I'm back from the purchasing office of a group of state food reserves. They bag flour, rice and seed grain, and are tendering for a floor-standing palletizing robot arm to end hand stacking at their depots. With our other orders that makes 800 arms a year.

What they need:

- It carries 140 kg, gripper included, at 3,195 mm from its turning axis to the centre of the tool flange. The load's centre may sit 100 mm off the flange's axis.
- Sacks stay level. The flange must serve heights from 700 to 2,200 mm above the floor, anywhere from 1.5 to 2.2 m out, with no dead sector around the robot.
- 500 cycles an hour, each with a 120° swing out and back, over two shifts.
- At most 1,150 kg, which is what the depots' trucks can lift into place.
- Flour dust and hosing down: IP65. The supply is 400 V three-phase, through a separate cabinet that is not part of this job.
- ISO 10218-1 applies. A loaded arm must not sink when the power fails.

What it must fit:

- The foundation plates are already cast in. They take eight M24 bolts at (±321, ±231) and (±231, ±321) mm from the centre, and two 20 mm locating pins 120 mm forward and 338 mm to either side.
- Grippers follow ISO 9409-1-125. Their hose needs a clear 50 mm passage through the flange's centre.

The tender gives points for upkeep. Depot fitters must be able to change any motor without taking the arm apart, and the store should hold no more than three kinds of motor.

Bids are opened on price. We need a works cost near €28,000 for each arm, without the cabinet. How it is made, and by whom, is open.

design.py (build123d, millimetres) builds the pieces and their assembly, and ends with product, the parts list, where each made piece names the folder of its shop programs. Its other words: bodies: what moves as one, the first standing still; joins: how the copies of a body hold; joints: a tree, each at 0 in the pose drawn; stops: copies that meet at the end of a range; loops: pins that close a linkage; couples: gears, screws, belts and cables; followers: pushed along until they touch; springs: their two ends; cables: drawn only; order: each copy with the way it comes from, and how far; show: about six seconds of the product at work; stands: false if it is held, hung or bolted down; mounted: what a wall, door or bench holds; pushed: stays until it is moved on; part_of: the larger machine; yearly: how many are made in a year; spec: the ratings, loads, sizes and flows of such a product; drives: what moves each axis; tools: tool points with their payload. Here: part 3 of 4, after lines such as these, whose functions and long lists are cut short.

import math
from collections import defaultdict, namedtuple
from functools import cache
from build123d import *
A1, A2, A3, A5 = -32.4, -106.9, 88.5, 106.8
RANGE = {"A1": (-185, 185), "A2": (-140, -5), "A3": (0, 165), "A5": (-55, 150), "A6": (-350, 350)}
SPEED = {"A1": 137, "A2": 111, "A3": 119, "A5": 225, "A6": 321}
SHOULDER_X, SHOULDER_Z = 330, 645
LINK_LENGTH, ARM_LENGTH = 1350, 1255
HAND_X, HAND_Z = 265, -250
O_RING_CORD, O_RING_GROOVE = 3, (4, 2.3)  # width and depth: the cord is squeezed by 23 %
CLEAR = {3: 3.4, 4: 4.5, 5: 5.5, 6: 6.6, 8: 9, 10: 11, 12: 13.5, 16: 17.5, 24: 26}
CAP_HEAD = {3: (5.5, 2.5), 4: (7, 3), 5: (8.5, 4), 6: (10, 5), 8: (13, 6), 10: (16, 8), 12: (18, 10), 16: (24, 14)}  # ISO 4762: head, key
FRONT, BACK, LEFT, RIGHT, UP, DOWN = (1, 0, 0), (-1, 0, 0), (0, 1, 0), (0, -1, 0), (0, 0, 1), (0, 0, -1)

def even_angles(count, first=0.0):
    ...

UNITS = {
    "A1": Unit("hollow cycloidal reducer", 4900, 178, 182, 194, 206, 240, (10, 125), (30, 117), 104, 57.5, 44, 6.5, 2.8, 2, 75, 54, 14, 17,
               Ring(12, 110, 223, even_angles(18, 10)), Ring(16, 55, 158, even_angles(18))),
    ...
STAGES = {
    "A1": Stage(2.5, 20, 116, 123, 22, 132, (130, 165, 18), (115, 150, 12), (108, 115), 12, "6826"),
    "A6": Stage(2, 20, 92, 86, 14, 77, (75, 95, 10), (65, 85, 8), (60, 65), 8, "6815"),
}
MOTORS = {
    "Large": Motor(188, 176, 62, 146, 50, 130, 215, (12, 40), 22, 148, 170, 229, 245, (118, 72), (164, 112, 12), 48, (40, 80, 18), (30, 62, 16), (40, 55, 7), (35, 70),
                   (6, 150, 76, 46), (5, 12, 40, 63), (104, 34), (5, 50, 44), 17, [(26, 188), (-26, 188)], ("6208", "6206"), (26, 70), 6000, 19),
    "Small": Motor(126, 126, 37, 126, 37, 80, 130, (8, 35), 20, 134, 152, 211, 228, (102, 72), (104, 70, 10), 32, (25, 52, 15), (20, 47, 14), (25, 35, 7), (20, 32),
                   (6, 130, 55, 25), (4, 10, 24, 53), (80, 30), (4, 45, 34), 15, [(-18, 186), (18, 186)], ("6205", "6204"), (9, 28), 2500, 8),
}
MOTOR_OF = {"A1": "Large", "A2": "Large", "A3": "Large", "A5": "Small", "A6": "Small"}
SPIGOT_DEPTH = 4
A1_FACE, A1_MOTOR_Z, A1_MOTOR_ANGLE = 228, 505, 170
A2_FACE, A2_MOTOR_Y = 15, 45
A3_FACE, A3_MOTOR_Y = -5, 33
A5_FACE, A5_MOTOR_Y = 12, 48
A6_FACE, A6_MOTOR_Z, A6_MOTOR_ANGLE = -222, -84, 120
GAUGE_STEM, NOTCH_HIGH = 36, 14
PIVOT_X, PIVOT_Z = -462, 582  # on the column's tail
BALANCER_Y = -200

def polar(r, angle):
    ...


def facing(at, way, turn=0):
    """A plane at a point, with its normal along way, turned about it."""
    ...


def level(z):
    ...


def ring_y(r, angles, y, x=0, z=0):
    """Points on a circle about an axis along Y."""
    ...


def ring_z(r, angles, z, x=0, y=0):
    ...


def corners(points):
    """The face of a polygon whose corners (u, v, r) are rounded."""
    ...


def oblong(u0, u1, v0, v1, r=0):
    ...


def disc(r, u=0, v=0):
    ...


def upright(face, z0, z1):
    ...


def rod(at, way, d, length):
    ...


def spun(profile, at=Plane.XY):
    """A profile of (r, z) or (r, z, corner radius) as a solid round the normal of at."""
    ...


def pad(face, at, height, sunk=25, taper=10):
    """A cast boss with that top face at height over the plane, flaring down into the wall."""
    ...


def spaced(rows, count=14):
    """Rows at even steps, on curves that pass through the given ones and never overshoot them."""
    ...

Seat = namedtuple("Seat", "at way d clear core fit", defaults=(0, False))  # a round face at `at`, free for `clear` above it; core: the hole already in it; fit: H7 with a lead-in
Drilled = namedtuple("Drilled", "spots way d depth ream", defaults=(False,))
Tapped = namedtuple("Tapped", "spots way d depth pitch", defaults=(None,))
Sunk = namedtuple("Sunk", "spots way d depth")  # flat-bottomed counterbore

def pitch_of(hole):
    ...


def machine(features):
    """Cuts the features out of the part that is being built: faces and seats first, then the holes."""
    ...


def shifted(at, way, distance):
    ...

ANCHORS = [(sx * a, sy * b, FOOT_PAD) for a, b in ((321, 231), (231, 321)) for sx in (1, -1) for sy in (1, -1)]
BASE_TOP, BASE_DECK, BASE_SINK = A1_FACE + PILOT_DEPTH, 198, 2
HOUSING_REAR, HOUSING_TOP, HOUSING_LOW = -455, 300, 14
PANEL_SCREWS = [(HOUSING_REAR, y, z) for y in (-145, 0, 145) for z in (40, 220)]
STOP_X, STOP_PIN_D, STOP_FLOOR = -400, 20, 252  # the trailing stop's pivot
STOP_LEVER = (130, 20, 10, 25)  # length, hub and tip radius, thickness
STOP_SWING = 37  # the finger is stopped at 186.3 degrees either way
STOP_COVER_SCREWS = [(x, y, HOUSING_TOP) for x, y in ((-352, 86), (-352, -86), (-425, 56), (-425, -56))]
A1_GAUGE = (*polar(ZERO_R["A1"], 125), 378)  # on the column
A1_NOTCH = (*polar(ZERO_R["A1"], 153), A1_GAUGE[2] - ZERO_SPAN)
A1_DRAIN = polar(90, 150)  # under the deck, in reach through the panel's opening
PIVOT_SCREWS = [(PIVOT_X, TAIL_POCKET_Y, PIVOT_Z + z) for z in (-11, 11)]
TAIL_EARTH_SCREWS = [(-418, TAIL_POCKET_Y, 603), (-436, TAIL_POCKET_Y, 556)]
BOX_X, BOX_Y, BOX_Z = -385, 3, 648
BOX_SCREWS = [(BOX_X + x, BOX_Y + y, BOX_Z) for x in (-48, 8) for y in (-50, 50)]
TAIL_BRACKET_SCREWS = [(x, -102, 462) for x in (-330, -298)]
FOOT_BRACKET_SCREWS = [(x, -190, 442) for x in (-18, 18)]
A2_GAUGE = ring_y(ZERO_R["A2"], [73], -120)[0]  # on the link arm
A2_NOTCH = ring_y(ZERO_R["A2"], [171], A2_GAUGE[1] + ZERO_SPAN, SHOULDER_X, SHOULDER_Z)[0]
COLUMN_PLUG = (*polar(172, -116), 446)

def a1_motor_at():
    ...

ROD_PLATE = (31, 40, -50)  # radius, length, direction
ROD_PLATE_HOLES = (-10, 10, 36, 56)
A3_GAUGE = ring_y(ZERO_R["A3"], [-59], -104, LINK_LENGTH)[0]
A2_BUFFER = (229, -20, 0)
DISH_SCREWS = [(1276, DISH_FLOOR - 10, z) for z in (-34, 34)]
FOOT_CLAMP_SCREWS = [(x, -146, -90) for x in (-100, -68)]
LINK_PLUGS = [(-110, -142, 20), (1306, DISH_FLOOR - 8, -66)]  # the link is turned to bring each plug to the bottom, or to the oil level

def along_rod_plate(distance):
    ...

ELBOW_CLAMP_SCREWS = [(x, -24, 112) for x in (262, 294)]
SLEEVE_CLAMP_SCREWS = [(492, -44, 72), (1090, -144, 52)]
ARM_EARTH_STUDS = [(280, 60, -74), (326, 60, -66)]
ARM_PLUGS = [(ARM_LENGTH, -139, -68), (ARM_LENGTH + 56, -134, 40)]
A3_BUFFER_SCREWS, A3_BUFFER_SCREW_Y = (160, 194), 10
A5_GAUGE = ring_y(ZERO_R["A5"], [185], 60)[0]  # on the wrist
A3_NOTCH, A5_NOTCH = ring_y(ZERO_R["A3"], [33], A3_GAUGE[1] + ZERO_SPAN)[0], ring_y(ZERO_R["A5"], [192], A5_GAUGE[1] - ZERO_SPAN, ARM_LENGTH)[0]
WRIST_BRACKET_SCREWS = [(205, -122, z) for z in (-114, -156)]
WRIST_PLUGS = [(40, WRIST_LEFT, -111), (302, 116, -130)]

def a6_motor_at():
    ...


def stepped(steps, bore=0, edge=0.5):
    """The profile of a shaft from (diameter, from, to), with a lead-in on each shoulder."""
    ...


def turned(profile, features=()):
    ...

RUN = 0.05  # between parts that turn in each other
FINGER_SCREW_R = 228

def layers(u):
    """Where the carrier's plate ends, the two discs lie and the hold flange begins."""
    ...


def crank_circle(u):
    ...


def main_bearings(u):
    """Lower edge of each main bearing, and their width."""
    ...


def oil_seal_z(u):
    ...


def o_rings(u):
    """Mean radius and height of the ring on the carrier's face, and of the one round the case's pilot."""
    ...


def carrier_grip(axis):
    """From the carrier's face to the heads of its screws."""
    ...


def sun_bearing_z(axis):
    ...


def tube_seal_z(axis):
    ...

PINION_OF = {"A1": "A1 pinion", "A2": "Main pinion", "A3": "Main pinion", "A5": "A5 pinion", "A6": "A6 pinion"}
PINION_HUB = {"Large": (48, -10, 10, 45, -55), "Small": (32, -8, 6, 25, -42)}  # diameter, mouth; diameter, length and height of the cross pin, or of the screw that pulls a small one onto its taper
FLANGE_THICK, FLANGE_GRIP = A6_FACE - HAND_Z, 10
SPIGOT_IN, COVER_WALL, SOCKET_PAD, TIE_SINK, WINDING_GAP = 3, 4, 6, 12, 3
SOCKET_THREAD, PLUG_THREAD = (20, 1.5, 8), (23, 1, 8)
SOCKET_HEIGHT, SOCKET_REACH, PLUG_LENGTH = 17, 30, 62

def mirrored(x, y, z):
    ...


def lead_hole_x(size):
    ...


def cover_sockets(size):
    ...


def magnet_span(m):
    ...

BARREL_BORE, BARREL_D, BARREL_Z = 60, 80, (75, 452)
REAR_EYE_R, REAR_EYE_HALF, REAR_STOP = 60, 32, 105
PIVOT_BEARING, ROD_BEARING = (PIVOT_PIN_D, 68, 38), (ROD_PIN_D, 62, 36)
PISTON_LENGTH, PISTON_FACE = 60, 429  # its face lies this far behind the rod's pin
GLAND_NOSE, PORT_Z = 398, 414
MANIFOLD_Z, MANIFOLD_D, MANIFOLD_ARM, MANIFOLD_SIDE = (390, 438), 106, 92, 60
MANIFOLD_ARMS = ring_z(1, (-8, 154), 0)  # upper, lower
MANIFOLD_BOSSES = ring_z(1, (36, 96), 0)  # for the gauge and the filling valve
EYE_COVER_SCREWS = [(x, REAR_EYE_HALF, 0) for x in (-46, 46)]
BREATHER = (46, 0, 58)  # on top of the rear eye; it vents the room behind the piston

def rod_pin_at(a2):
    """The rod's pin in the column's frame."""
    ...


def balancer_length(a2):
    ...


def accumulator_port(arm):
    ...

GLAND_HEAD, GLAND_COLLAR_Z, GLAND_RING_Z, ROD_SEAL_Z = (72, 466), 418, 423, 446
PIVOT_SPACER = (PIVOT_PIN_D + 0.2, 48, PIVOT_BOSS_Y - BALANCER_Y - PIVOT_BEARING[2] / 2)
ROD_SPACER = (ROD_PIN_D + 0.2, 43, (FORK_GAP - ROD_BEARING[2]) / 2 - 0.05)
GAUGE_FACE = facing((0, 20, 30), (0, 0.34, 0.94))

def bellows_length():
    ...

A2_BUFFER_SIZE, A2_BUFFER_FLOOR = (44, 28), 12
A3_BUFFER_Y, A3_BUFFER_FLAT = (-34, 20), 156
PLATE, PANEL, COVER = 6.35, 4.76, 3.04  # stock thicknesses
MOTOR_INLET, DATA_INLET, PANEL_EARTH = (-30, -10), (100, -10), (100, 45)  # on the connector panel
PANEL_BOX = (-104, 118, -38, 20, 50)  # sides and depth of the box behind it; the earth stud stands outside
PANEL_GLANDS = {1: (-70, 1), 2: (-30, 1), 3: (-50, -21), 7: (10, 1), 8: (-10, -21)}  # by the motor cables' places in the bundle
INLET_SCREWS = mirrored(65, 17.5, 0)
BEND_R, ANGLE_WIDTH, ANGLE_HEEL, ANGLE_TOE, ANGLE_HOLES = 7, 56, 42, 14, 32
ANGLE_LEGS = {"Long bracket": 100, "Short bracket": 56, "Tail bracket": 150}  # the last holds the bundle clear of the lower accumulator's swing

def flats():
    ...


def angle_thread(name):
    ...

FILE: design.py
def make_angle(name):
    leg, half, inner = ANGLE_LEGS[name], ANGLE_WIDTH / 2, ANGLE_HEEL - PLATE
    with BuildPart() as angle:
        with BuildSketch(Plane.YZ):
            add(corners([(-ANGLE_TOE, 0), (ANGLE_HEEL, 0, BEND_R + PLATE), (ANGLE_HEEL, leg), (inner, leg), (inner, PLATE, BEND_R), (-ANGLE_TOE, PLATE)]))
        extrude(amount=half, both=True)
        fillet(angle.edges().filter_by(Axis.Z).group_by(Axis.Y)[0] + angle.edges().filter_by(Axis.Y).group_by(Axis.Z)[-1], 6)
        with Locations((-ANGLE_HOLES / 2, 0, PLATE), (ANGLE_HOLES / 2, 0, PLATE)):
            Hole(CLEAR[8] / 2)
        machine([angle_thread(name)])
    return angle.part


# ================================================================ electronics box and boards
BOX_SIZE, BOX_WALL, BOX_FLOOR, LID_HIGH, LID_SINK = (160, 130, 70), 5, 7, 18, 5
GASKET, GASKET_FITTED = 2, 1.6
LID_SCREWS = mirrored(70, 55, BOX_SIZE[2])
BOARD_SIZE, BOARD_AT, BOARD_HOLES = (82, 96), (-21, 7), [(-37, -36, 0), (-37, 36, 0), (14, -44, 0), (14, 30, 0)]
MEMORY_SIZE, MEMORY_AT, MEMORY_HOLES = (36, 16), (-21, -51), [(x, 0, 0) for x in (-14, 14)]
BOARD_Z, BOARD_THICK, BOARD_PLUG_PITCH = 24, 1.6, 15
BOARD_PLUGS = [BOARD_PLUG_PITCH * (k - 2.5) for k in range(6)]  # along its front edge: A3, A5, A6, A1, data, A2
PLUG_X, PLUG_ROW, PEG_D = 27.5, 7.5, 1.7  # first pin and width of those plugs; their two pegs
DATA_PLUG, DATA_ROW = BOARD_PLUGS[4], 2.5  # it carries 24 V and has four pins, so that no resolver's plug fits it
PLUG_PEGS = [(PLUG_X + 9.7, y + way * (DATA_ROW if y == DATA_PLUG else PLUG_ROW) / 2) for y in BOARD_PLUGS for way in (-1, 1)]
BUS_PLUG, MEMORY_PLUG = (-22, -42), (0, 4.5)  # the two ends of the lead between the boards
SERVICE_PLUG = (1, 41)
BOX_GLANDS = [(62 - 22 * (k % 2), BOARD_AT[1] + y, 0) for k, y in enumerate(BOARD_PLUGS)]
BOX_SOCKETS = [(x, BOX_SIZE[1] / 2, 48) for x in (3, -43)]


def box_plan(inset=0):
    a, b = BOX_SIZE[0] / 2 - inset, BOX_SIZE[1] / 2 - inset
    if not inset:
        return oblong(-a, a, -b, b, 6)
    x, y = LID_SCREWS[0][0] - 7, LID_SCREWS[0][1] - 7
    quarter = [(a, y, 3), (x, y, 7), (x, b, 3)]
    return corners([(sx * u, sy * v, r) for sx, sy, way in ((1, 1, 1), (-1, 1, -1), (-1, -1, 1), (1, -1, -1)) for u, v, r in quarter[::way]])


def board_posts():
    return [(u + x, v + y, BOARD_Z) for (u, v), holes in ((BOARD_AT, BOARD_HOLES), (MEMORY_AT, MEMORY_HOLES)) for x, y, _ in holes]


@cache
def box_casting():
    with BuildPart() as box:
        extrude(level(-2) * box_plan(), amount=BOX_SIZE[2] + 4, dir=UP)
        extrude(level(BOX_FLOOR) * box_plan(BOX_WALL), amount=BOX_SIZE[2], dir=UP, mode=Mode.SUBTRACT)
        add([pad(disc(4.5), facing((x, y, BOX_FLOOR), UP), z - BOX_FLOOR + 1, 1, 3) for x, y, z in board_posts()])
    return box.part


def box_floor_holes():
    return [(x - BOX_X, y - BOX_Y, BOX_FLOOR) for x, y, _ in BOX_SCREWS]


def box_features():
    return [Seat((0, 0, 0), DOWN, 214, 3), Seat((0, 0, BOX_SIZE[2]), UP, 214, 3), Tapped(LID_SCREWS, UP, 5, 12), *(Seat(p, UP, 12.7, 2) for p in board_posts()), Tapped(board_posts(), UP, 3, 8),
            Drilled(box_floor_holes(), UP, CLEAR[6], BOX_FLOOR + 0.5), Tapped(BOX_GLANDS, DOWN, 16, BOX_FLOOR + 4, 1.5), Tapped(BOX_SOCKETS, LEFT, 20, BOX_WALL + 4, 1.5)]


def make_electronics_box():
    with BuildPart() as box:
        add(box_casting())
        machine(box_features())
    return box.part


@cache
def lid_casting():
    with BuildPart() as lid:
        extrude(level(-2) * box_plan(), amount=LID_HIGH + 2, dir=UP)
        fillet(lid.edges().group_by(Axis.Z)[-1], 3)
        extrude(level(-3) * box_plan(BOX_WALL), amount=LID_HIGH + 3 - BOX_WALL, dir=UP, mode=Mode.SUBTRACT)
    return lid.part


def lid_features():
    spots = [(x, y, LID_HIGH) for x, y, _ in LID_SCREWS]
    return [Seat((0, 0, 0), DOWN, 214, 3), Sunk(spots, UP, 9.5, LID_SINK), Drilled(spots, UP, CLEAR[5], LID_HIGH + 0.5)]


def make_box_lid():
    with BuildPart() as lid:
        add(lid_casting())
        machine(lid_features())
    return lid.part


def gasket_face():
    return box_plan() - box_plan(BOX_WALL) - [disc(CLEAR[5] / 2, x, y) for x, y, _ in LID_SCREWS]


def make_lid_gasket():
    with BuildPart() as gasket:
        extrude(gasket_face(), amount=GASKET, dir=UP)
    return gasket.part


def make_board(size, holes, pegs=()):
    with BuildPart() as board:
        with BuildSketch():
            Rectangle(*size)
            with Locations(*holes):
                Circle(1.6, mode=Mode.SUBTRACT)
            for peg in pegs:
                add(disc(PEG_D / 2, *peg), mode=Mode.SUBTRACT)
        extrude(amount=BOARD_THICK)
    return board.part


# ================================================================ standard and bought fittings
WASHER_M8, WASHER_M24 = (8.4, 16, 1.6), (25, 44, 4)  # ISO 7089
PLUG_WASHER, BONDED_SEAL = (16.2, 20, 1.5), (6.7, 11, 1)  # DIN 7603 A; under the screws in the box's floor
CLAMP_BORE, CLAMP_TAB, CLAMP_OFFSET = 34, 3, 34
CLAMP_CENTRE = (0, -CLAMP_OFFSET, CLAMP_BORE / 2 + CLAMP_TAB)


def hexagon(flats_across):
    return corners([polar(flats_across / math.sqrt(3), a) for a in even_angles(6)])


def make_cap_screw(d, length):
    head, key = CAP_HEAD[d]
    with BuildPart() as screw:
        add(spun([(0, -length), (d / 2 - 0.06 * d, -length), (d / 2, 0.06 * d - length), (d / 2, 0), (head / 2, 0), (head / 2, 0.9 * d), (head / 2 - 0.1 * d, d), (0, d)]))
        extrude(level(d) * hexagon(key), amount=0.55 * d, dir=DOWN, mode=Mode.SUBTRACT)
    return screw.part


def make_hex_screw(d, length, flats_across, high):
    with BuildPart() as screw:
        extrude(hexagon(flats_across), amount=high, dir=UP)
        add(spun([(0, 0), (flats_across, 0), (flats_across, high / 3), (flats_across / 2 - 0.5, high), (0, high)]), mode=Mode.INTERSECT)
        add(rod((0, 0, 0), DOWN, d, length))
    return screw.part


def make_nut(d, flats_across, high):
    with BuildPart() as nut:
        extrude(hexagon(flats_across), amount=high, dir=UP)
        add(spun([(d / 2, 0), (flats_across / 2, 0), (0.6 * flats_across, 0.8), (0.6 * flats_across, high - 0.8), (flats_across / 2, high), (d / 2, high)]), mode=Mode.INTERSECT)
    return nut.part


def make_dowel(d, length):
    return turned(stepped([(d, 0, length)], edge=0.6))


def make_screw_plug(d, head):
    with BuildPart() as plug:
        add(spun([(0, -12), (d / 2, -12), (d / 2, 0), (head / 2, 0), (head / 2, 2.5), (head / 2 - 0.5, 3), (0, 3)]))
        extrude(level(3) * hexagon(d / 2), amount=6, dir=DOWN, mode=Mode.SUBTRACT)
    return plug.part


def make_capped_fitting(thread, long, flats_across, cap, high):
    """A fitting with a hexagon and a protective cap: filling valve, socket."""
    with BuildPart() as fitting:
        extrude(hexagon(flats_across), amount=0.35 * high, dir=UP)
        add(spun([(0, -long), (thread / 2, -long), (thread / 2, 1), (cap / 2, 1), (cap / 2, high, 1.5), (0, high)]))
    return fitting.part


def make_gauge_cartridge():
    with BuildPart() as cartridge:
        add(make_capped_fitting(12, 12, 17, 16, 14))
        add(rod((0, 0, 0), DOWN, 8, GAUGE_STEM))
    return cartridge.part


def make_breather():
    with BuildPart() as breather:
        add(make_capped_fitting(10, 8, 13, 12, 16))
        add([rod((0, 0, 12), DOWN, 5, 21), rod((-7, 0, 9), FRONT, 3, 14)], mode=Mode.SUBTRACT)
    return breather.part


def make_notch_pin():
    with BuildPart() as pin:
        add(make_capped_fitting(8, 10, 13, 11, NOTCH_HIGH))
        add(spun([(0, NOTCH_HIGH - 2.5), (3.5, NOTCH_HIGH + 1), (0, NOTCH_HIGH + 1)]), mode=Mode.SUBTRACT)
    return pin.part


def make_cable_gland(thread=16, flats_across=19, cap=21.2, bore=9):
    r, c = thread / 2, cap / 2
    with BuildPart() as gland:
        extrude(hexagon(flats_across), amount=3.5, dir=UP)
        add(spun([(0, -8), (r, -8), (r, 1), (r - 0.4, 1), (r - 0.4, 5.5), (c, 5.5), (c, 25, 4), (0, 25)]))
        add(rod((0, 0, -9), UP, bore, 35), mode=Mode.SUBTRACT)
    return gland.part


def make_motor_inlet():
    """The bulkhead housing of a size 24 B heavy-duty connector, with its locking bows."""
    with BuildPart() as inlet:
        extrude(oblong(-71, 71, -22.5, 22.5, 4), amount=4, dir=UP)
        extrude(oblong(-59, 59, -21, 21, 5), amount=29, dir=UP)
        add([upright(oblong(x - 4, x + 4, -26, 26, 3), 14, 27) for x in (-44, 44)])
        extrude(level(29) * oblong(-53, 53, -17, 17, 3), amount=14, dir=DOWN, mode=Mode.SUBTRACT)
        add([rod((x, y, 14), UP, 4, 11) for x in range(-44, 45, 11) for y in (-8, 8)])
        machine([Drilled([(u, v, 4) for u, v, _ in INLET_SCREWS], UP, CLEAR[4], 5)])
    return inlet.part


def make_cable_clamp():
    _, y, z = CLAMP_CENTRE
    with BuildPart() as clamp:
        with BuildSketch(Plane.YZ):
            with Locations((y, z)):
                Circle(CLAMP_BORE / 2 + CLAMP_TAB - 0.2)
            add(oblong(y, 10, 0, CLAMP_TAB))
            with Locations((y, z)):
                Circle(CLAMP_BORE / 2, mode=Mode.SUBTRACT)
        extrude(amount=7.5, both=True)
        with Locations((0, 0, CLAMP_TAB)):
            Hole(CLEAR[6] / 2, CLAMP_TAB)
    return clamp.part


def sleeve_rows():
    """x, y, z and the half widths of the sleeve's sections; it swells between its two clamps."""
    (x0, y0, z0), (x1, y1, z1) = [(x, y - CLAMP_CENTRE[2], z - CLAMP_OFFSET) for x, y, z in SLEEVE_CLAMP_SCREWS]
    r = CLAMP_BORE / 2 + 0.2
    return [(x0 - 40, y0, z0, r, r), (x0 - 10, y0, z0, r, r), (x0 + 10, y0, z0, r, r), (x0 + 110, y0 - 12, z0 + 10, r + 2, 27), (x0 + 300, y0 - 48, z0 + 2, r + 2, 30),
            (x1 - 100, y1 + 14, z1 + 2, r + 2, 28), (x1 - 10, y1, z1, r, r), (x1 + 10, y1, z1, r, r)]


def make_cable_sleeve():
    with BuildPart() as cover:
        for wall, mode in ((0, Mode.ADD), (1.5, Mode.SUBTRACT)):
            loft([Face(Wire.make_ellipse(high - wall, wide - wall, Plane((x, y, z), x_dir=UP, z_dir=FRONT))) for x, y, z, wide, high in spaced(sleeve_rows(), 34)], mode=mode)
    return cover.part


# ================================================================ where everything sits, and the order in which it goes together
COLUMN = Rot(0, 0, 180)
BASE = COLUMN * Rot(0, 0, -A1)
LINK = COLUMN * Pos(SHOULDER_X, 0, SHOULDER_Z) * Rot(0, A2, 0)
ARM = LINK * Pos(LINK_LENGTH, 0, 0) * Rot(0, A3, 0)
WRIST = ARM * Pos(ARM_LENGTH, 0, 0) * Rot(0, A5 - 90, 0)
FLANGE = WRIST * Pos(HAND_X, 0, HAND_Z)
ROD_WAY = (rod_pin_at(A2) - Vector(PIVOT_X, BALANCER_Y, PIVOT_Z)).normalized()
CYLINDER = COLUMN * Plane((PIVOT_X, BALANCER_Y, PIVOT_Z), x_dir=ROD_WAY.cross(Vector(LEFT)), z_dir=ROD_WAY).location
PISTON_ROD = CYLINDER * Pos(0, 0, balancer_length(A2))
BOX = COLUMN * Pos(BOX_X, BOX_Y, BOX_Z)
FRAME = {"base": BASE, "column": COLUMN, "link arm": LINK, "forearm": ARM, "wrist": WRIST, "flange": FLANGE, "cylinder": CYLINDER, "piston rod": PISTON_ROD}

ORANGE, BLACK, ZINC, STEEL = "#fb5a12 paint", "black paint", "zinc steel", "steel"
PLACES, BODIES = defaultdict(list), defaultdict(list, {body: [] for body in FRAME})
SCREWS, JOINS, JOINTS, COUPLES, DRIVES, MOTOR_AT, PLUG_END, CLAMP_AT = {}, [], [], [], [], {}, {}, {}


def at(frame, spot=(0, 0, 0), way=UP, turn=0):
    return frame * facing(spot, way, turn).location


def point(frame, spot=(0, 0, 0)):
    return [round(c, 3) for c in (frame * Pos(*spot)).position]


def heading(frame, way=UP):
    return [round(c, 6) for c in ((frame * Pos(*way)).position - frame.position).normalized()]


def put(name, body, *places):
    """Places copies of a piece on a body, and gives their names."""
    names = [f"{name}-{len(PLACES[name]) + k + 1}" for k in range(len(places))]
    PLACES[name] += places
    BODIES[body] += names
    return names


def copies(name, piece):
    return [place * piece for place in PLACES[name]]


def join(how, first, second):
    JOINS.append([first, second, how])


def hinge(name, on, moves, frame, way=UP, **more):
    JOINTS.append({"name": name, "type": "hinge", "on": on, "moves": moves, "at": point(frame), "axis": heading(frame, way), **more})


def couple(follows, drive, ratio, between, **more):
    COUPLES.append({"follows": follows, "drive": drive, "ratio": ratio, "between": between, **more})


class Bench:
    """A group that is built step by step. Each piece comes in from `way` of its own frame."""

    def __init__(self, name):
        self.name, self.steps = name, []

    def step(self, names, frame, travel, way=UP):
        self.steps.append({"put": names, "from": heading(frame, way), "travel": travel})

    def fit(self, name, body, places, travel=40, way=UP):
        places = places if isinstance(places, list) else [places]
        names = put(name, body, *places)
        self.step(names, places[0], travel, way)
        return names[0]

    def thread_in(self, name, body, place, *moves):
        """Round a corner: each move is (frame, way, distance), from the piece's place outward."""
        self.steps.append({"put": put(name, body, place), "path": [[round(c * distance, 3) for c in heading(frame, way)] for frame, way, distance in moves]})

    def take(self, bench, frame, travel, way=UP):
        self.steps.append({"group": bench.name, "steps": bench.steps})
        self.step(["@" + bench.name], frame, travel, way)

    def screw(self, d, length, body, frame, spots, way=UP, lift=0, finish=ZINC):
        """Grade 12.9, torqued, with thread locker."""
        name = f"Screw M{d}x{length}"
        SCREWS[name] = {"bought": f"ISO4762 M{d}x{length}", "finish": finish}
        self.fit(name, body, [at(frame, shifted(spot, way, lift), way) for spot in spots], length + 2)

    def pair(self, names, bodies, place, travel, way=UP):
        """The fixed and the turning part of one bought unit."""
        both = [put(name, body, place)[0] for name, body in zip(names, bodies)]
        self.step(both, place, travel, way)
        return both

    def bearing(self, name, housing, shaft, place, travel, way=UP):
        return self.pair([f"{name} outer ring", f"{name} inner ring"], [housing, shaft], place, travel, way)


# ---------------------------------------------------------------- gear units and motors
Gear = namedtuple("Gear", "carrier_body case_body carrier case sense")  # sense: how the case turns on the carrier when the axis goes plus
GEARS = {
    "A1": Gear("base", "column", at(BASE, (0, 0, A1_FACE)), at(COLUMN, (0, 0, A1_FACE)), 1),
    "A2": Gear("column", "link arm", at(COLUMN, (SHOULDER_X, A2_FACE, SHOULDER_Z), RIGHT), at(LINK, (0, A2_FACE, 0), RIGHT), -1),
    "A3": Gear("forearm", "link arm", at(ARM, (0, A3_FACE, 0), RIGHT), at(LINK, (LINK_LENGTH, A3_FACE, 0), RIGHT), 1),
    "A5": Gear("wrist", "forearm", at(WRIST, (0, A5_FACE, 0), RIGHT), at(ARM, (ARM_LENGTH, A5_FACE, 0), RIGHT), 1),
    "A6": Gear("flange", "wrist", at(FLANGE, (0, 0, FLANGE_THICK)), at(WRIST, (HAND_X, 0, A6_FACE)), -1),
}
EFFICIENCY = 0.8


def crank_angle(axis):
    g = GEARS[axis]
    return UNITS[axis].pins * (g.carrier.inverse() * g.case).orientation.Z


def sun_angle(axis):
    u = UNITS[axis]
    return (180 * (u.planet - 1) - u.planet * crank_angle(axis)) / u.sun


def sun_ratio(axis):
    u = UNITS[axis]
    return u.pins * u.planet / u.sun + (axis in STAGES)


def total_ratio(axis):
    return sun_ratio(axis) * (STAGES[axis].wheel / STAGES[axis].pinion if axis in STAGES else 1)


def gear_unit(axis):
    u, g, bench, turn = UNITS[axis], GEARS[axis], Bench(f"{axis} gear unit"), crank_angle(axis)
    case, = put(f"{axis} gear case", g.case_body, g.case)
    carrier, hold = (put(f"{axis} {name}", g.carrier_body, g.carrier)[0] for name in ("carrier", "hold flange"))
    (lower, upper), _ = main_bearings(u)
    parts = [case, carrier, hold, *put(f"{axis} main bearing", g.case_body, g.case * Pos(0, 0, lower + RUN), g.case * Pos(0, 0, upper)),
             *put(f"{axis} output seal", g.case_body, g.case * Pos(0, 0, oil_seal_z(u)[0]))]
    for k, a in enumerate(even_angles(3), 1):
        place = g.carrier * Pos(*polar(crank_circle(u), a)) * Rot(0, 0, turn)
        parts += put(f"{axis} crankshaft", f"{axis} crank {k}", place)
        hinge(f"{axis} crank {k}", g.carrier_body, f"{axis} crank {k}", place * Pos(0, 0, u.height / 2))
        couple(f"{axis} crank {k}", f"{axis} disc 1", -1, [parts[-1], f"{axis} cycloid disc-1"], unit=True)
    for k, z in enumerate(layers(u)[1]):
        place = g.carrier * Pos(*polar(u.throw, turn + 180 * k), z)
        parts += put(f"{axis} cycloid disc", f"{axis} disc {k + 1}", place * Rot(0, 0, 180 * k))
        hinge(f"{axis} disc {k + 1}", f"{axis} crank 1", f"{axis} disc {k + 1}", place * Pos(crank_circle(u), 0, layers(u)[2] / 2))
        couple(f"{axis} disc {k + 1}", axis, -g.sense * u.pins, [parts[-1], case], unit=True)
    bench.step(parts, g.case, 200)
    if axis in STAGES:
        s, body, place = STAGES[axis], f"{axis} centre gear", g.carrier * Rot(0, 0, sun_angle(axis))
        input_group = Bench(f"{axis} input gear")  # the sun gear comes loose with its unit; it stands on the press while its wheel and bearing go on
        sun = input_group.fit(f"{axis} sun gear", body, place)
        input_group.fit(f"{axis} key", body, place * Pos(s.seat / 2 - 2, 0, s.low + 1.05), 10, FRONT)
        join("press", input_group.fit(body, body, place * Pos(0, 0, s.low), 90), sun)
        join("press", input_group.bearing(f"Bearing {s.bearing_name}", g.case_body, body, g.case * Pos(0, 0, sun_bearing_z(axis)), 40)[1], sun)
        hinge(body, g.case_body, body, place * Pos(0, 0, sun_bearing_z(axis)))
        couple(body, axis, -g.sense * sun_ratio(axis), [sun, hold], unit=True)
        join("press", bench.fit(f"{axis} guard tube", g.carrier_body, g.carrier, 220, DOWN), carrier)
        bench.take(input_group, g.case, 120)
    (_, face), (_, pilot) = o_rings(u)
    bench.fit(f"{axis} face ring", g.carrier_body, g.carrier * Pos(0, 0, face), 20, DOWN)
    if axis == "A1":
        bench.fit("Drain ring", g.carrier_body, g.carrier * Pos(*A1_DRAIN, face), 20, DOWN)
    bench.fit(f"{axis} pilot ring", g.case_body, g.case * Pos(0, 0, pilot), 140)
    return bench


def fit_gear_unit(bench, axis, housing):
    """The unit goes into its housing, and its ring of screws follows."""
    u, g = UNITS[axis], GEARS[axis]
    if axis in STAGES:
        join("press", bench.fit(f"{axis} tube seal", g.case_body, g.case * Pos(0, 0, tube_seal_z(axis)) * Rot(180, 0, 0), 100), housing)
        join("glue", f"Bearing {STAGES[axis].bearing_name} outer ring-1", housing)
    bench.take(gear_unit(axis), g.case, 150, DOWN)
    ring = u.case_screws
    bench.screw(ring.size, ring.length, g.case_body, g.case, ring_z(ring.r, ring.angles, u.flange[0]), DOWN, finish=ORANGE)


def screw_carrier(bench, axis):
    ring, g = UNITS[axis].carrier_screws, GEARS[axis]
    bench.screw(ring.size, ring.length, g.carrier_body, g.carrier, ring_z(ring.r, ring.angles, -carrier_grip(axis)), DOWN, finish=ZINC if axis == "A6" else ORANGE)


def rotor_place(axis, place):
    """The motor's shaft, turned so that its pinion meshes."""
    carrier, angle = GEARS[axis].carrier, sun_angle(axis)
    if axis in STAGES:
        s, centre = STAGES[axis], (carrier.inverse() * place).position
        toward = math.degrees(math.atan2(centre.Y, centre.X))
        angle = toward + 180 - (180 - s.wheel * (toward - angle)) / s.pinion
    return Plane(place.position, x_dir=heading(carrier, (*polar(1, angle), 0)), z_dir=heading(place)).location


def fit_motor(robot, axis, body, place, swivels):
    size, rotor_body, u = MOTOR_OF[axis], f"{axis} rotor", UNITS[axis]
    m, spin = MOTORS[size], rotor_place(axis, place)
    bench, shaft_group, housing_group = (Bench(f"{axis} {name}") for name in ("motor", "motor shaft", "motor housing"))
    flange = bench.fit(f"{size} motor flange", body, place)
    join("press", bench.fit(f"{size} motor seal", body, place * Pos(0, 0, m.seal[2] - SPIGOT_DEPTH) * Rot(180, 0, 0), 20), flange)
    shaft = shaft_group.fit(f"{size} motor shaft", rotor_body, spin)
    rotor = shaft_group.fit(f"{size} rotor", rotor_body, spin, 200)
    front = shaft_group.bearing(f"Bearing {m.bearings[0]}", body, rotor_body, place * Pos(0, 0, m.plate + SPIGOT_IN - m.front[2]), 110, DOWN)
    bench.take(shaft_group, place, 110)
    housing = housing_group.fit(f"{size} motor housing", body, place)
    stator = housing_group.fit(f"{size} stator", body, place, 140)
    bench.take(housing_group, place, 220)
    rear = bench.bearing(f"Bearing {m.bearings[1]}", body, rotor_body, place * Pos(0, 0, m.stack - SPIGOT_IN), 100)
    shield = bench.fit(f"{size} motor shield", body, place, 100)
    bench.screw(*m.tie[:2], body, place, mirrored(*m.tie[2:], m.shield - TIE_SINK), finish=BLACK)
    brake = bench.pair([f"{size} brake magnet", f"{size} brake disc"], [body, rotor_body], place * Pos(0, 0, m.shield), 70)
    resolver = bench.pair([f"{size} resolver stator", f"{size} resolver rotor"], [body, rotor_body], place * Pos(0, 0, m.shield + m.brake[1]), 30)
    bench.screw(*m.brake_screw[:2], body, place, ring_z(m.brake_screw[2], even_angles(3, 60), m.shield + m.brake[1] + 3))
    bench.fit(f"{size} standoff", body, [place * Pos(*spot) for spot in mirrored(*m.cover_screw[2:], m.shield)], 20)
    bench.fit(f"{size} motor cover", body, place, 80)
    bench.screw(*m.cover_screw[:2], body, place, mirrored(*m.cover_screw[2:], m.cap), finish=BLACK)
    sockets = [at(place, spot, FRONT, swivel) for spot, swivel in zip(cover_sockets(size), swivels)]
    bench.fit("Motor socket", body, sockets, 20)
    pinion = bench.fit(PINION_OF[axis], rotor_body, spin, m.stub[1] + 10, DOWN)
    _, _, pin, length, z = PINION_HUB[size]
    if size == "Small":
        bench.screw(pin, length, rotor_body, spin, [(0, 0, z)], DOWN, finish="blackened steel")
    else:
        join("press", bench.fit(f"Dowel {pin}x{length}", rotor_body, at(spin, (-length / 2, 0, z), FRONT), 50), pinion)
        join("press", pinion, shaft)
    for part in (front[1], rear[1], rotor, brake[1], resolver[1]):
        join("press", part, shaft)
    for part, seat in ((front[0], flange), (rear[0], shield), (stator, housing)):
        join("glue", part, seat)
    robot.fit(f"{size} motor ring", body, place * Pos(0, 0, -SPIGOT_DEPTH - O_RING_GROOVE[1] / 2), 200)
    robot.take(bench, place, 330)
    MOTOR_AT[axis] = body, place
    robot.screw(*m.screw, body, place, ring_z(m.circle / 2, even_angles(4, 45), m.plate))
    for kind, socket in zip(("power", "signal"), sockets):
        plug = at(socket, (SOCKET_REACH, 0, SOCKET_HEIGHT), FRONT)
        robot.thread_in("Motor plug", body, plug, (plug, UP, 14), (socket, UP, 30), (place, UP, 200))
        PLUG_END[axis, kind] = body, plug * Pos(0, 0, PLUG_LENGTH)
    hinge(rotor_body, body, rotor_body, at(place, (0, 0, m.stack / 2), UP if axis in STAGES else DOWN))
    if axis in STAGES:
        couple(rotor_body, f"{axis} centre gear", -STAGES[axis].wheel / STAGES[axis].pinion, [pinion, f"{axis} centre gear-1"])
    else:
        couple(rotor_body, f"{axis} crank 1", -u.planet / u.sun, [pinion, f"{axis} crankshaft-1"])
    rated, peak = (round(min(torque * total_ratio(axis) * EFFICIENCY, most), -1) for torque, most in zip(m.torque, (u.torque, 2.5 * u.torque)))
    DRIVES.append({"joint": axis, "by": [stator, rotor], "rated": rated, "peak": peak, "speed": SPEED[axis], "brake": True})


# ---------------------------------------------------------------- small fittings
def fit_fittings(bench, name, body, spots, way):
    bench.fit(name, body, [at(FRAME[body], spot, way) for spot in spots])


def fit_oil_plugs(bench, body, spots, way):
    fit_fittings(bench, "Plug washer", body, spots, way)
    fit_fittings(bench, "Oil plug", body, [shifted(spot, way, PLUG_WASHER[2]) for spot in spots], way)


def fit_earth_screws(bench, body, places):
    for lift in (0, WASHER_M8[2]):
        bench.fit("Washer M8", body, [place * Pos(0, 0, lift) for place in places], 10)
    bench.fit("Earth screw", body, [place * Pos(0, 0, 2 * WASHER_M8[2]) for place in places], 20)


def fit_bracket(bench, name, body, spots, way, turn=0, length=16):
    place = at(FRAME[body], tuple(sum(c) / len(spots) for c in zip(*spots)), way, turn)
    bench.fit(name, body, place, 30)
    bench.screw(8, length, body, FRAME[body], spots, way, PLATE)
    return place


def fit_clamp(bench, station, body, place):
    bench.fit("Cable clamp", body, place, 8)
    bench.screw(6, 10, body, place, [(0, 0, CLAMP_TAB)])
    CLAMP_AT[station] = body, place * Pos(*CLAMP_CENTRE)


def fit_angle(robot, station, name, body, spots, turn, swing=0):
    """An angle bracket with its cable clamp."""
    bench = Bench(f"{station} bracket")
    place = at(FRAME[body], tuple(sum(c) / len(spots) for c in zip(*spots)), RIGHT, turn)
    bench.fit(name, body, place)
    fit_clamp(bench, station, body, place * Pos(*angle_thread(name).spots[0]) * Rot(-90, 0, 0) * Rot(0, 0, swing))
    robot.take(bench, place, 10)
    robot.screw(8, 16, body, FRAME[body], spots, RIGHT, PLATE)


# ---------------------------------------------------------------- the links
PANEL_AT = at(BASE, (HOUSING_REAR, 0, sum(z for _, _, z in PANEL_SCREWS) / len(PANEL_SCREWS)), BACK)


def build_base(robot):
    robot.fit("Base frame", "base", BASE)
    pivot = BASE * Pos(STOP_X, 0, STOP_FLOOR)
    robot.fit("Stop lever", "stop lever", pivot * Pos(0, 0, 0.1), 60)
    robot.fit("Stop pin", "base", pivot, 80)
    hinge("trailing stop", "base", "stop lever", pivot * Pos(0, 0, STOP_LEVER[3] / 2), range=[-STOP_SWING, STOP_SWING])
    robot.fit("Stop cover", "base", BASE * Pos(0, 0, HOUSING_TOP), 10)
    robot.screw(8, 16, "base", BASE, STOP_COVER_SCREWS, UP, COVER)
    fit_fittings(robot, "Notch pin", "base", [A1_NOTCH], UP)
    fit_oil_plugs(robot, "base", [(*A1_DRAIN, BASE_DECK + BASE_SINK)], DOWN)
    panel = Bench("connector panel")
    plate = panel.fit("Connector panel", "base", PANEL_AT)
    join("weld", panel.fit("Panel box", "base", PANEL_AT, 40, DOWN), plate)
    panel.fit("Motor cable gland", "base", [at(PANEL_AT, (*spot, -PANEL_BOX[-1]), DOWN) for spot in PANEL_GLANDS.values()], 15)
    panel.fit("Cable gland", "base", at(PANEL_AT, (*DATA_INLET, -PANEL_BOX[-1]), DOWN), 15)
    inlet = PANEL_AT * Pos(*MOTOR_INLET, PANEL)
    panel.fit("Motor inlet", "base", inlet, 10)
    panel.screw(4, 8, "base", inlet, INLET_SCREWS, UP, 4)
    panel.fit("Data socket", "base", PANEL_AT * Pos(*DATA_INLET, PANEL), 15)
    fit_earth_screws(panel, "base", [PANEL_AT * Pos(*PANEL_EARTH, PANEL)])
    panel.fit("Nut M8", "base", at(PANEL_AT, (*PANEL_EARTH, 0), DOWN), 15)
    robot.take(panel, PANEL_AT, 100)
    robot.screw(6, 12, "base", BASE, PANEL_SCREWS, BACK, PANEL)


def build_column():
    bench = Bench("column")
    fit_gear_unit(bench, "A1", bench.fit("Rotating column", "column", COLUMN))
    finger = GEARS["A1"].case * Pos(0, 0, UNITS["A1"].flange[0])
    bench.fit("Stop finger", "column", finger, 60, DOWN)
    bench.screw(10, 60, "column", finger, [(FINGER_SCREW_R, 0, 0)], DOWN, finish=ORANGE)
    fit_fittings(bench, "Gauge cartridge", "column", [A1_GAUGE], UP)
    fit_fittings(bench, "Notch pin", "column", [A2_NOTCH], RIGHT)
    fit_oil_plugs(bench, "column", [COLUMN_PLUG], UP)
    bench.screw(8, 12, "column", COLUMN, TAIL_EARTH_SCREWS, LEFT, finish=ORANGE)
    return bench

def build_link_arm():
    bench = Bench("link arm")
    link = bench.fit("Link arm", "link arm", LINK)
    for axis in ("A2", "A3"):
        fit_gear_unit(bench, axis, link)
    bench.fit("A2 buffer", "link arm", LINK * Pos(*A2_BUFFER), 20)
    bench.screw(8, 25, "link arm", LINK, [A2_BUFFER], UP, A2_BUFFER_FLOOR)
    fit_fittings(bench, "Gauge cartridge", "link arm", [A2_GAUGE, A3_GAUGE], RIGHT)
    fit_oil_plugs(bench, "link arm", LINK_PLUGS, RIGHT)
    fit_angle(bench, "link foot", "Long bracket", "link arm", FOOT_CLAMP_SCREWS, 0)
    dish = fit_bracket(bench, "Dish bracket", "link arm", DISH_SCREWS, RIGHT)
    fit_clamp(bench, "dish", "link arm", dish * Pos(*flats()["Dish bracket"].threads[0][:2], PLATE))
    return bench


def build_forearm():
    bench, sleeve_group = Bench("forearm"), Bench("cable sleeve")
    fit_gear_unit(bench, "A5", bench.fit("Forearm", "forearm", ARM))
    bench.fit("A3 buffer", "forearm", at(ARM, way=RIGHT), 40, BACK)
    for a in A3_BUFFER_SCREWS:
        bench.screw(10, 30, "forearm", ARM, ring_y(A3_BUFFER_FLAT, [a], A3_BUFFER_SCREW_Y), ring_y(1, [a], 0)[0], finish=ORANGE)
    fit_fittings(bench, "Notch pin", "forearm", [A3_NOTCH], RIGHT)
    fit_fittings(bench, "Notch pin", "forearm", [A5_NOTCH], LEFT)
    fit_oil_plugs(bench, "forearm", ARM_PLUGS, RIGHT)
    fit_earth_screws(bench, "forearm", [at(ARM, spot, DOWN) for spot in ARM_EARTH_STUDS])
    fit_angle(bench, "elbow", "Short bracket", "forearm", ELBOW_CLAMP_SCREWS, 180, -45)
    cover = sleeve_group.fit("Cable sleeve", "forearm", ARM)
    for spot, way in zip(SLEEVE_CLAMP_SCREWS, (BACK, FRONT)):
        join("clamp", sleeve_group.fit("Cable clamp", "forearm", at(ARM, spot, RIGHT), 60, way), cover)
    bench.take(sleeve_group, ARM, 60, RIGHT)
    bench.screw(6, 16, "forearm", ARM, SLEEVE_CLAMP_SCREWS, RIGHT, CLAMP_TAB)
    return bench


def build_wrist():
    bench = Bench("wrist")
    fit_gear_unit(bench, "A6", bench.fit("Wrist frame", "wrist", WRIST))
    bench.fit("Tool flange", "flange", FLANGE, 30, DOWN)
    screw_carrier(bench, "A6")
    fit_fittings(bench, "Gauge cartridge", "wrist", [A5_GAUGE], LEFT)
    fit_oil_plugs(bench, "wrist", [shifted(WRIST_PLUGS[0], RIGHT, 3), WRIST_PLUGS[1]], LEFT)
    return bench


def fit_counterbalance(robot):
    bench, piston_group = Bench("counterbalance"), Bench("piston and rod")
    barrel = bench.fit("Cylinder barrel", "cylinder", CYLINDER)
    join("weld", bench.fit("Manifold", "cylinder", CYLINDER, 120), barrel)  # the bore is honed after this weld, while both ends are open
    eye = bench.fit("Cylinder eye", "cylinder", CYLINDER, 50, DOWN)
    join("weld", eye, barrel)
    piston = PISTON_ROD * Pos(0, 0, -PISTON_FACE)
    piston_group.fit("Piston rod", "piston rod", PISTON_ROD)
    piston_group.fit("Piston", "piston rod", piston, 50, DOWN)
    piston_group.fit("Piston ring", "piston rod", piston * Pos(0, 0, -PISTON_LENGTH / 2), 40, DOWN)
    bench.take(piston_group, CYLINDER, 400)
    gland = Bench("gland")
    gland.fit("Gland", "cylinder", CYLINDER)
    gland.fit("Gland ring", "cylinder", CYLINDER * Pos(0, 0, GLAND_RING_Z), 40, DOWN)
    gland.fit("Rod ring", "cylinder", CYLINDER * Pos(0, 0, ROD_SEAL_Z) * Rot(180, 0, 0), 30, DOWN)
    bench.take(gland, CYLINDER, 180)
    boot = CYLINDER * Pos(0, 0, BARREL_Z[1])
    bench.fit("Large band clamp", "cylinder", boot * Pos(0, 0, 2), 120)
    bellows = bench.fit("Bellows", "cylinder", boot, 120)
    bench.fit("Small band clamp", "piston rod", boot * Pos(0, 0, bellows_length() - 11), 40)
    rod_eye = bench.fit("Rod eye", "piston rod", PISTON_ROD, 50)
    join("clamp", "Large band clamp-1", bellows)
    join("press", bellows, "Gland-1")  # the collar is stretched over the gland; the small band squeezes the other collar on the rod eye in the same way
    for arm in MANIFOLD_ARMS:
        place = at(CYLINDER, *accumulator_port(arm))
        bench.pair(["Accumulator shell", "Accumulator diaphragm"], ["cylinder"] * 2, place, 20)
    port = CYLINDER * Pos(0, 0, PORT_Z)
    gauge, valve = (at(port, shifted((0, 0, 0), boss, MANIFOLD_SIDE), boss, 180) for boss in MANIFOLD_BOSSES)
    dial = gauge * GAUGE_FACE.location
    parts = (("Pressure gauge", gauge), ("Gauge dial", dial * Pos(0, 0, 6)), ("Gauge pointer", dial * Pos(0, 0, 7) * Rot(0, 0, 110)), ("Gauge glass", dial * Pos(0, 0, 9)))
    bench.step([put(name, "cylinder", place)[0] for name, place in parts], gauge, 20)
    join("press", "Gauge pointer-1", "Gauge dial-1")
    join("glue", "Gauge dial-1", "Pressure gauge-1")
    for arm in MANIFOLD_ARMS:
        bench.fit("Manifold plug", "cylinder", at(port, shifted((0, 0, 0), arm, MANIFOLD_ARM), arm), 20)
    bench.fit("Filling valve", "cylinder", valve, 20)
    bench.fit("Breather", "cylinder", at(CYLINDER, BREATHER, FRONT), 20)
    rear, front = at(CYLINDER, way=LEFT), at(PISTON_ROD, way=LEFT)
    join("glue", bench.bearing("Pivot bearing", "cylinder", "column", rear * Pos(0, 0, -PIVOT_BEARING[2] / 2), 70)[0], eye)
    join("glue", bench.bearing("Rod bearing", "piston rod", "link arm", front * Pos(0, 0, -ROD_BEARING[2] / 2), 60)[0], rod_eye)
    bench.fit("Pivot spacer", "column", rear * Pos(0, 0, -PIVOT_BEARING[2] / 2 - PIVOT_SPACER[2]), 30, DOWN)
    bench.fit("Rod spacer", "link arm", front * Pos(0, 0, ROD_BEARING[2] / 2), 20)
    bench.fit("Rod spacer", "link arm", front * Pos(0, 0, -ROD_BEARING[2] / 2 - ROD_SPACER[2]), 20, DOWN)
    robot.take(bench, CYLINDER, 120, DOWN)
    robot.fit("Pivot pin", "column", at(COLUMN, (PIVOT_X, BALANCER_Y - PIVOT_BEARING[2] / 2, PIVOT_Z), RIGHT), 200)
    robot.screw(10, 130, "column", COLUMN, PIVOT_SCREWS, LEFT, finish=ORANGE)
    robot.fit("Eye cover", "cylinder", rear * Pos(0, 0, REAR_EYE_HALF), 10)
    robot.screw(8, 16, "cylinder", CYLINDER, EYE_COVER_SCREWS, LEFT, COVER)
    plate = at(LINK, along_rod_plate(0), RIGHT, ROD_PLATE[2])
    robot.fit("Rod pin", "link arm", plate, 160)
    robot.fit("Rod pin plate", "link arm", plate, 50)
    robot.screw(6, 16, "link arm", plate, [(s, 0, PANEL) for s in ROD_PLATE_HOLES])
    hinge("cylinder swing", "column", "cylinder", rear)
    JOINTS.append({"name": "stroke", "type": "slide", "on": "cylinder", "moves": "piston rod", "at": point(piston), "axis": heading(CYLINDER), "range": STROKE})


STROKE = [round(end + PISTON_FACE - balancer_length(A2), 2) for end in (REAR_STOP + PISTON_LENGTH, GLAND_NOSE)]


def fit_electronics(robot):
    bench = Bench("electronics box")
    bench.fit("Electronics box", "column", BOX)
    bench.fit("Cable gland", "column", [at(BOX, spot, DOWN) for spot in BOX_GLANDS], 15)
    bench.fit("Service socket", "column", [at(BOX, spot, LEFT) for spot in BOX_SOCKETS], 15)
    robot.take(bench, BOX, 60)
    robot.fit("Bonded seal", "column", [at(BOX, spot) for spot in box_floor_holes()], 70)
    robot.screw(6, 16, "column", BOX, box_floor_holes(), UP, BONDED_SEAL[2])
    robot.fit("Resolver board", "column", BOX * Pos(*BOARD_AT, BOARD_Z), 70)
    robot.fit("Memory board", "column", BOX * Pos(*MEMORY_AT, BOARD_Z), 70)
    robot.screw(3, 8, "column", BOX, board_posts(), UP, BOARD_THICK)
    robot.fit("Lid gasket", "column", BOX * Pos(0, 0, BOX_SIZE[2] + (GASKET_FITTED - GASKET) / 2), 10)
    robot.fit("Box lid", "column", BOX * Pos(0, 0, BOX_SIZE[2] + GASKET_FITTED), 20)
    robot.screw(5, 25, "column", BOX, LID_SCREWS, UP, GASKET_FITTED + LID_HIGH - LID_SINK, BLACK)


def build_robot():
    robot = Bench("robot")
    for (axis, (low, high)), pose, on, moves in zip(RANGE.items(), (A1, A2, A3, A5, 0), FRAME, list(FRAME)[1:]):
        hinge(axis, on, moves, GEARS[axis].case, UP if axis in STAGES else DOWN, range=[round(low - pose, 1), round(high - pose, 1)])
    build_base(robot)
    robot.take(build_column(), COLUMN, 250)
    screw_carrier(robot, "A1")
    fit_motor(robot, "A1", "column", at(COLUMN, a1_motor_at(), UP, 90), (128, 128))
    robot.take(build_link_arm(), LINK, 120, RIGHT)
    screw_carrier(robot, "A2")
    fit_motor(robot, "A2", "column", at(COLUMN, (SHOULDER_X, A2_MOTOR_Y, SHOULDER_Z), LEFT, 180), (142, 180))
    robot.take(build_forearm(), ARM, 220, LEFT)
    screw_carrier(robot, "A3")
    fit_motor(robot, "A3", "forearm", at(ARM, (0, A3_MOTOR_Y, 0), LEFT), (0, 38))
    robot.take(build_wrist(), WRIST, 150, LEFT)
    screw_carrier(robot, "A5")
    fit_motor(robot, "A5", "wrist", at(WRIST, (0, A5_MOTOR_Y, 0), LEFT, -90), (-52, -52))
    fit_motor(robot, "A6", "wrist", at(WRIST, a6_motor_at(), UP, A6_MOTOR_ANGLE), (-82, -82))
    fit_counterbalance(robot)
    fit_electronics(robot)
    fit_angle(robot, "tail", "Tail bracket", "column", TAIL_BRACKET_SCREWS, 180)
    foot = fit_bracket(robot, "Foot bracket", "column", FOOT_BRACKET_SCREWS, UP)
    fit_clamp(robot, "column foot", "column", at(foot, (*flats()["Foot bracket"].threads[0][:2], 0), DOWN, 180))
    wrist = fit_bracket(robot, "Wrist bracket", "wrist", WRIST_BRACKET_SCREWS, RIGHT)
    fit_clamp(robot, "wrist", "wrist", at(wrist, (*flats()["Wrist bracket"].threads[0][:2], PLATE), UP, 180))
    for name, lift in (("Washer M24", 0), ("Anchor bolt", WASHER_M24[2])):
        for x, y, z in ANCHORS:
            robot.thread_in(name, "base", BASE * Pos(x, y, z + lift), (BASE, UP, 75), (BASE, (0, y, 0), 400))
    return robot.steps


ORDER = build_robot()


# ================================================================ harness
def via(body, spot, way):
    return [body, point(FRAME[body], spot), heading(FRAME[body], way)]


def through_clamp(station, way):
    body, place = CLAMP_AT[station]
    return [body, point(place), heading(place, way)]


def into_plug(axis, kind):
    body, place = PLUG_END[axis, kind]
    return [body, point(place), heading(place, DOWN)]


def into_box(k):
    x, y, _ = BOX_GLANDS[k]
    return [["column", point(BOX, spot), heading(BOX, way)] for spot, way in (((x, y, -45), UP), ((x, y, 0), UP), ((BOARD_AT[0] + BOARD_SIZE[0] / 2 - 6, y, BOARD_Z + 6.5), BACK))]


def behind_panel(spot, start):
    """Straight in from the connector panel, until it is past the box and its glands."""
    return [["base", point(PANEL_AT, (*spot, z)), heading(PANEL_AT, DOWN)] for z in (start, -PANEL_BOX[-1] - 30)]


def backward(points):
    return [[body, spot, [-c for c in way]] for body, spot, way in points[::-1]]


TRUNK = {
    "inlet": ["base", point(PANEL_AT, (*MOTOR_INLET, PANEL)), heading(PANEL_AT, DOWN)],
    "base": via("base", (-140, -6, 90), FRONT),
    "bore": via("base", (0, 0, 220), UP),
    "well": via("column", (-22, 84, 680), (0, 0.1, 1)),
    "crest": via("column", (-34, 22, 752), (-0.15, -1, 0)),
    "drop": via("column", (-42, -44, 680), DOWN),
    "deck": via("column", (-24, -42, 525), DOWN),
    "under": via("column", (-96, -41, 459), BACK),
    "exit": via("column", (-300, -42, 448), (-1, 0, -0.2)),
    "turn": via("column", (-386, -150, 408), (0, -1, -0.15)),
    "tail": through_clamp("tail", BACK),
    "sag": via("column", (-180, -336, 386), (1, -0.15, 0.03)),
    "column foot": through_clamp("column foot", BACK),
    "slack": via("column", (320, -310, 375), (1, 0.2, 0.3)),  # this loop hangs free, and is taken up as the link arm leans back
    "link foot": through_clamp("link foot", FRONT),
    "low": via("link arm", (250, -225, -8), FRONT),
    "high": via("link arm", (1000, -225, -4), (1, 0.1, 0)),
    "dish": through_clamp("dish", FRONT),
    "over": via("forearm", (25, -292, 10), (0.7, -0.25, 0.67)),  # this loop hangs free between the dish's clamp and the elbow's
    "arc": via("forearm", (168, -252, 108), (0.68, 0.73, -0.05)),
    "elbow": through_clamp("elbow", BACK),
    **{f"sleeve {k}": via("forearm", row[:3], (1, slope, 0)) for k, (row, slope) in enumerate(zip(sleeve_rows()[1::2], (0, -0.16, -0.16, 0)), 1)},
    "window": via("forearm", (1236, -212, -10), (1, -0.16, -0.76)),  # this loop bows out, and is taken up as the wrist comes in line with the forearm
    "wrist": through_clamp("wrist", BACK),
    "deck edge": via("wrist", (220, -98, -72), (0, 1, 0.1)),  # low over the wrist, where the forearm folds down on it
    "cross": via("wrist", (186, -12, -60), (-0.65, 0.72, 0.2)),
    "rise": via("wrist", (137, 32, 20), (-0.35, 0.25, 0.9)),
    "fork": via("wrist", (112, 80, 80), (-0.35, 0.92, 0.15)),
}
LAY = [(0, 0), *(polar(10.6, a) for a in (90, 155, 25, 210, 330, 270)), polar(14, 215), polar(14, 325)]  # the places of the cables in the bundle


def trunk(first, last, lay):
    """One cable's points along the bundle, which is carried along without twist."""
    names, points, across_way, before = list(TRUNK), [], Vector(UP), None
    for body, spot, way in TRUNK.values():
        ahead = Vector(way)
        if before:
            across_way -= (before + ahead) * (across_way.dot(ahead) / (1 + before.dot(ahead)))
        before = ahead
        points.append([body, point(Plane(spot, x_dir=across_way, z_dir=ahead).location, (*LAY[lay], 0)), way])
    if first == "inlet":
        return behind_panel(PANEL_GLANDS[lay], PANEL) + points[1:names.index(last) + 1]
    return points[names.index(first):names.index(last) + 1]


def up_the_tail(k, lay):
    return [*trunk("under", "under", lay), via("column", (-262, -30 - 3 * k, 468), BACK), via("column", (-322, -22, 530), (-0.15, 0.3, 1)), *into_box(k)]


def down_the_tail(k):
    return [*backward(into_box(k)), via("column", (-334 - 4 * k, -50 + 11 * k, 480), (-0.1, 0, -1))]


def under_forearm(spread):
    return [via("forearm", (332 + spread, -72, 10), (-0.1, 0, -1)), via("forearm", (252 + spread, 0, -92 + spread / 3), (-0.35, 0.9, -0.3))]


def cable(d, *points, finish="black rubber"):
    return {"d": d, "finish": finish, "through": list(points)}


def motor_leads(axis):
    """Inside a motor: from the power socket to the winding and the brake, from the signal socket to the winding's sensor and the resolver."""
    size, (body, place) = MOTOR_OF[axis], MOTOR_AT[axis]
    m, hole, (power, signal) = MOTORS[size], lead_hole_x(size) + 1, (shifted(spot, BACK, SOCKET_THREAD[2]) for spot in cover_sockets(size))
    winding, brake, top, hand = magnet_span(m)[1], m.brake[0] / 2, m.shield + m.brake[1], math.copysign(1, power[1])
    reach = math.sqrt(brake ** 2 - power[1] ** 2)

    def lead(d, *points):
        return cable(d, *([body, point(place, spot), heading(place, way)] for spot, way in points))
    return [*(lead(d, (start, BACK), ((hole + 2, start[1] / 2, m.shield + 18), (0, -start[1], -20)), ((hole, y, m.shield), DOWN), ((hole, y, winding + m.stator[2] - 0.5), DOWN))
              for d, start, y in ((3.5, power, 1.3 * hand), (2, signal, -1.8 * hand))),
            lead(2, (shifted(power, DOWN, 6), BACK), ((reach, power[1], min(power[2], top) - 6), BACK)),
            lead(3, (shifted(signal, UP, 5), BACK), ((reach + 8, signal[1], top + 10), (-1, 0, 0.5)), ((26, 0, top + 14), BACK))]


def under_screw(body, spot, way):
    """An earth lead's ring lug, under the head of a bracket's screw."""
    return via(body, shifted(shifted(spot, RIGHT, PLATE + 3), way, -7), way)


EARTH = "#b7c832 plastic"
# Supply, all from the control cabinet through the connector panel:
#   drive outputs 3 x 400 V: A1, A2 and A3 19 A (50 A peak) on 4 x 2.5 mm2, A5 and A6 8 A (24 A peak) on 4 x 1.5 mm2; each cable runs from the motor inlet to its motor's power plug
#   brake outputs 24 V, 1.2 A (large) and 0.8 A (small): one pair in each motor cable; the brakes close when the cabinet's two-channel stop circuit cuts the drives
#   24 V, 0.5 A and the data pairs: data socket to J1 of the resolver board
#   resolver and winding sensor of each motor: signal plug to J2 (A1), J3 (A2), J4 (A3), J5 (A5) and J6 (A6) of the resolver board
#   3.3 V and the I2C pair: J7 of the resolver board to J1 of the memory board
#   zeroing probe: the two service sockets to J8 of the resolver board
#   protective earth: from the panel stud on the base to column, link arm, forearm and wrist in turn, and a core in each motor cable
CABLES = [
    cable(12, *trunk("inlet", "bore", 7), via("column", (20, 112, 700), (0.1, 0.1, 1)), via("column", (-62, 126, 812), BACK), into_plug("A1", "power")),
    cable(12, *trunk("inlet", "bore", 8), via("column", (6, 30, 480), (0.15, 0.5, 1)), via("column", (80, 112, 534), (1, 0.4, 0)), via("column", (160, 142, 530), (1, 0.5, 0)),
          via("column", (214, 236, 520), (0.3, 1, 0)), via("column", (232, 312, 540), (0.05, 0.5, 0.85)), into_plug("A2", "power")),
    cable(12, *trunk("inlet", "elbow", 1), *under_forearm(0), via("forearm", (166, 186, -166), (-0.65, 0.75, -0.1)), into_plug("A3", "power")),
    cable(10, *trunk("inlet", "fork", 2), into_plug("A5", "power")),
    cable(10, *trunk("inlet", "cross", 3), via("wrist", (130, 96, -52), (-0.08, 1, 0)), via("wrist", (148, 156, -40), (0.55, 0.65, 0.5)), into_plug("A6", "power")),
    cable(9, *behind_panel(DATA_INLET, -5), *trunk("base", "deck", 0), *up_the_tail(4, 0)),
    cable(8, *backward([into_plug("A1", "signal")]), via("column", (-46, 120, 786), FRONT), via("column", (2, 100, 720), DOWN), via("column", (-22, 10, 520), (-0.3, -0.5, -1)), *up_the_tail(3, 4)),
    cable(8, *backward([into_plug("A2", "signal")]), via("column", (222, 204, 509), (-0.5, -0.85, 0.2)), via("column", (140, 122, 526), BACK), via("column", (-14, 30, 462), (-0.15, -1, -0.1)), *up_the_tail(5, 5)),
    cable(8, *down_the_tail(0), *trunk("turn", "elbow", 0), *under_forearm(11), via("forearm", (190, 200, -128), (-0.5, 0.85, 0.1)), into_plug("A3", "signal")),
    cable(8, *down_the_tail(1), *trunk("turn", "fork", 4), into_plug("A5", "signal")),
    cable(8, *down_the_tail(2), *trunk("turn", "cross", 5), via("wrist", (130, 96, -39), (-0.08, 1, 0.05)), into_plug("A6", "signal")),
    cable(3, *(["column", point(BOX, (u + x, v + y, BOARD_Z + 5)), heading(BOX, way)] for (u, v), (x, y), way in ((BOARD_AT, BUS_PLUG, UP), (MEMORY_AT, MEMORY_PLUG, DOWN)))),
    *(cable(3, ["column", point(BOX, shifted(spot, RIGHT, 6)), heading(BOX, RIGHT)],
            ["column", point(BOX, (BOARD_AT[0] + SERVICE_PLUG[0] + x, BOARD_AT[1] + SERVICE_PLUG[1], BOARD_Z + 5)), heading(BOX, DOWN)]) for spot, x in zip(BOX_SOCKETS, (2, -2))),
    cable(32, *trunk("sleeve 4", "wrist", 0), finish="black fabric"),  # the sleeve over the loop at A5
    cable(5, *behind_panel(PANEL_EARTH, -8), *trunk("base", "exit", 6), via("column", (-372, -92, 420), (-0.2, -1, 0.3)),
          under_screw("column", TAIL_BRACKET_SCREWS[0], FRONT), finish=EARTH),
    cable(5, *backward([under_screw("column", TAIL_BRACKET_SCREWS[1], BACK)]), via("column", (-266, -170, 444), (0, -1, -0.35)), via("column", (-264, -284, 418), (0.4, -0.9, -0.2)), *trunk("sag", "dish", 6),
          via("link arm", (1290, -182, -16), (0.6, 0.3, -0.7)), under_screw("link arm", DISH_SCREWS[0], (-0.7, 0, -0.7)), finish=EARTH),
    cable(5, *backward([under_screw("link arm", DISH_SCREWS[1], BACK)]), *trunk("over", "elbow", 6), via("forearm", (318, -56, -10), (0, 0.2, -1)),
          via("forearm", (290, 10, -80), (-0.2, 1, 0)), via("forearm", shifted(ARM_EARTH_STUDS[0], (0, -8, -2), 1), LEFT), finish=EARTH),
    cable(5, via("forearm", shifted(ARM_EARTH_STUDS[1], (0, -8, -2), 1), RIGHT), via("forearm", (372, -36, -46), (0.6, -0.5, 0.6)), *trunk("sleeve 1", "wrist", 6),
          under_screw("wrist", WRIST_BRACKET_SCREWS[0], DOWN), finish=EARTH),
    *(lead for axis in MOTOR_AT for lead in motor_leads(axis)),
]


# ================================================================ the list of pieces
def made(material, finish, **more):
    return {"material": material, "finish": finish, **more}


def bought(name, finish=STEEL, material="alloy steel 42CrMo4", **more):
    return {"bought": name, "finish": finish, "material": material, **more}


def thread(male, d, pitch, start, end):
    return {"male": male, "d": d, "pitch": pitch, "from": [round(c, 3) for c in start], "to": [round(c, 3) for c in end]}


def stud(d, pitch, length):
    return [thread(True, d, pitch, (0, 0, 0), (0, 0, -length))]


def tapped(features):
    return [thread(False, f.d, pitch_of(f), spot, shifted(spot, f.way, -f.depth)) for f in features if isinstance(f, Tapped) for spot in f.spots]


def o_ring(r):
    return {"bought": f"ORING {2 * r - O_RING_CORD:g}x{O_RING_CORD}", "material": "rubber NBR", "finish": "black rubber"}


def shaft_seal(sizes):
    return bought("radial shaft seal {} x {} x {}".format(*sizes), "brown rubber", "rubber FKM")


def u_cup(kind, sizes):
    return bought("hydraulic {} seal, polyurethane U-cup, 400 bar, for a housing of {} x {} x {}".format(kind, *sizes), "blue rubber", "TPU")


def bearing_rings(name, sold_as):
    return {f"{name} {ring} ring": bought(sold_as, material="bearing steel 100Cr6") for ring in ("outer", "inner")}
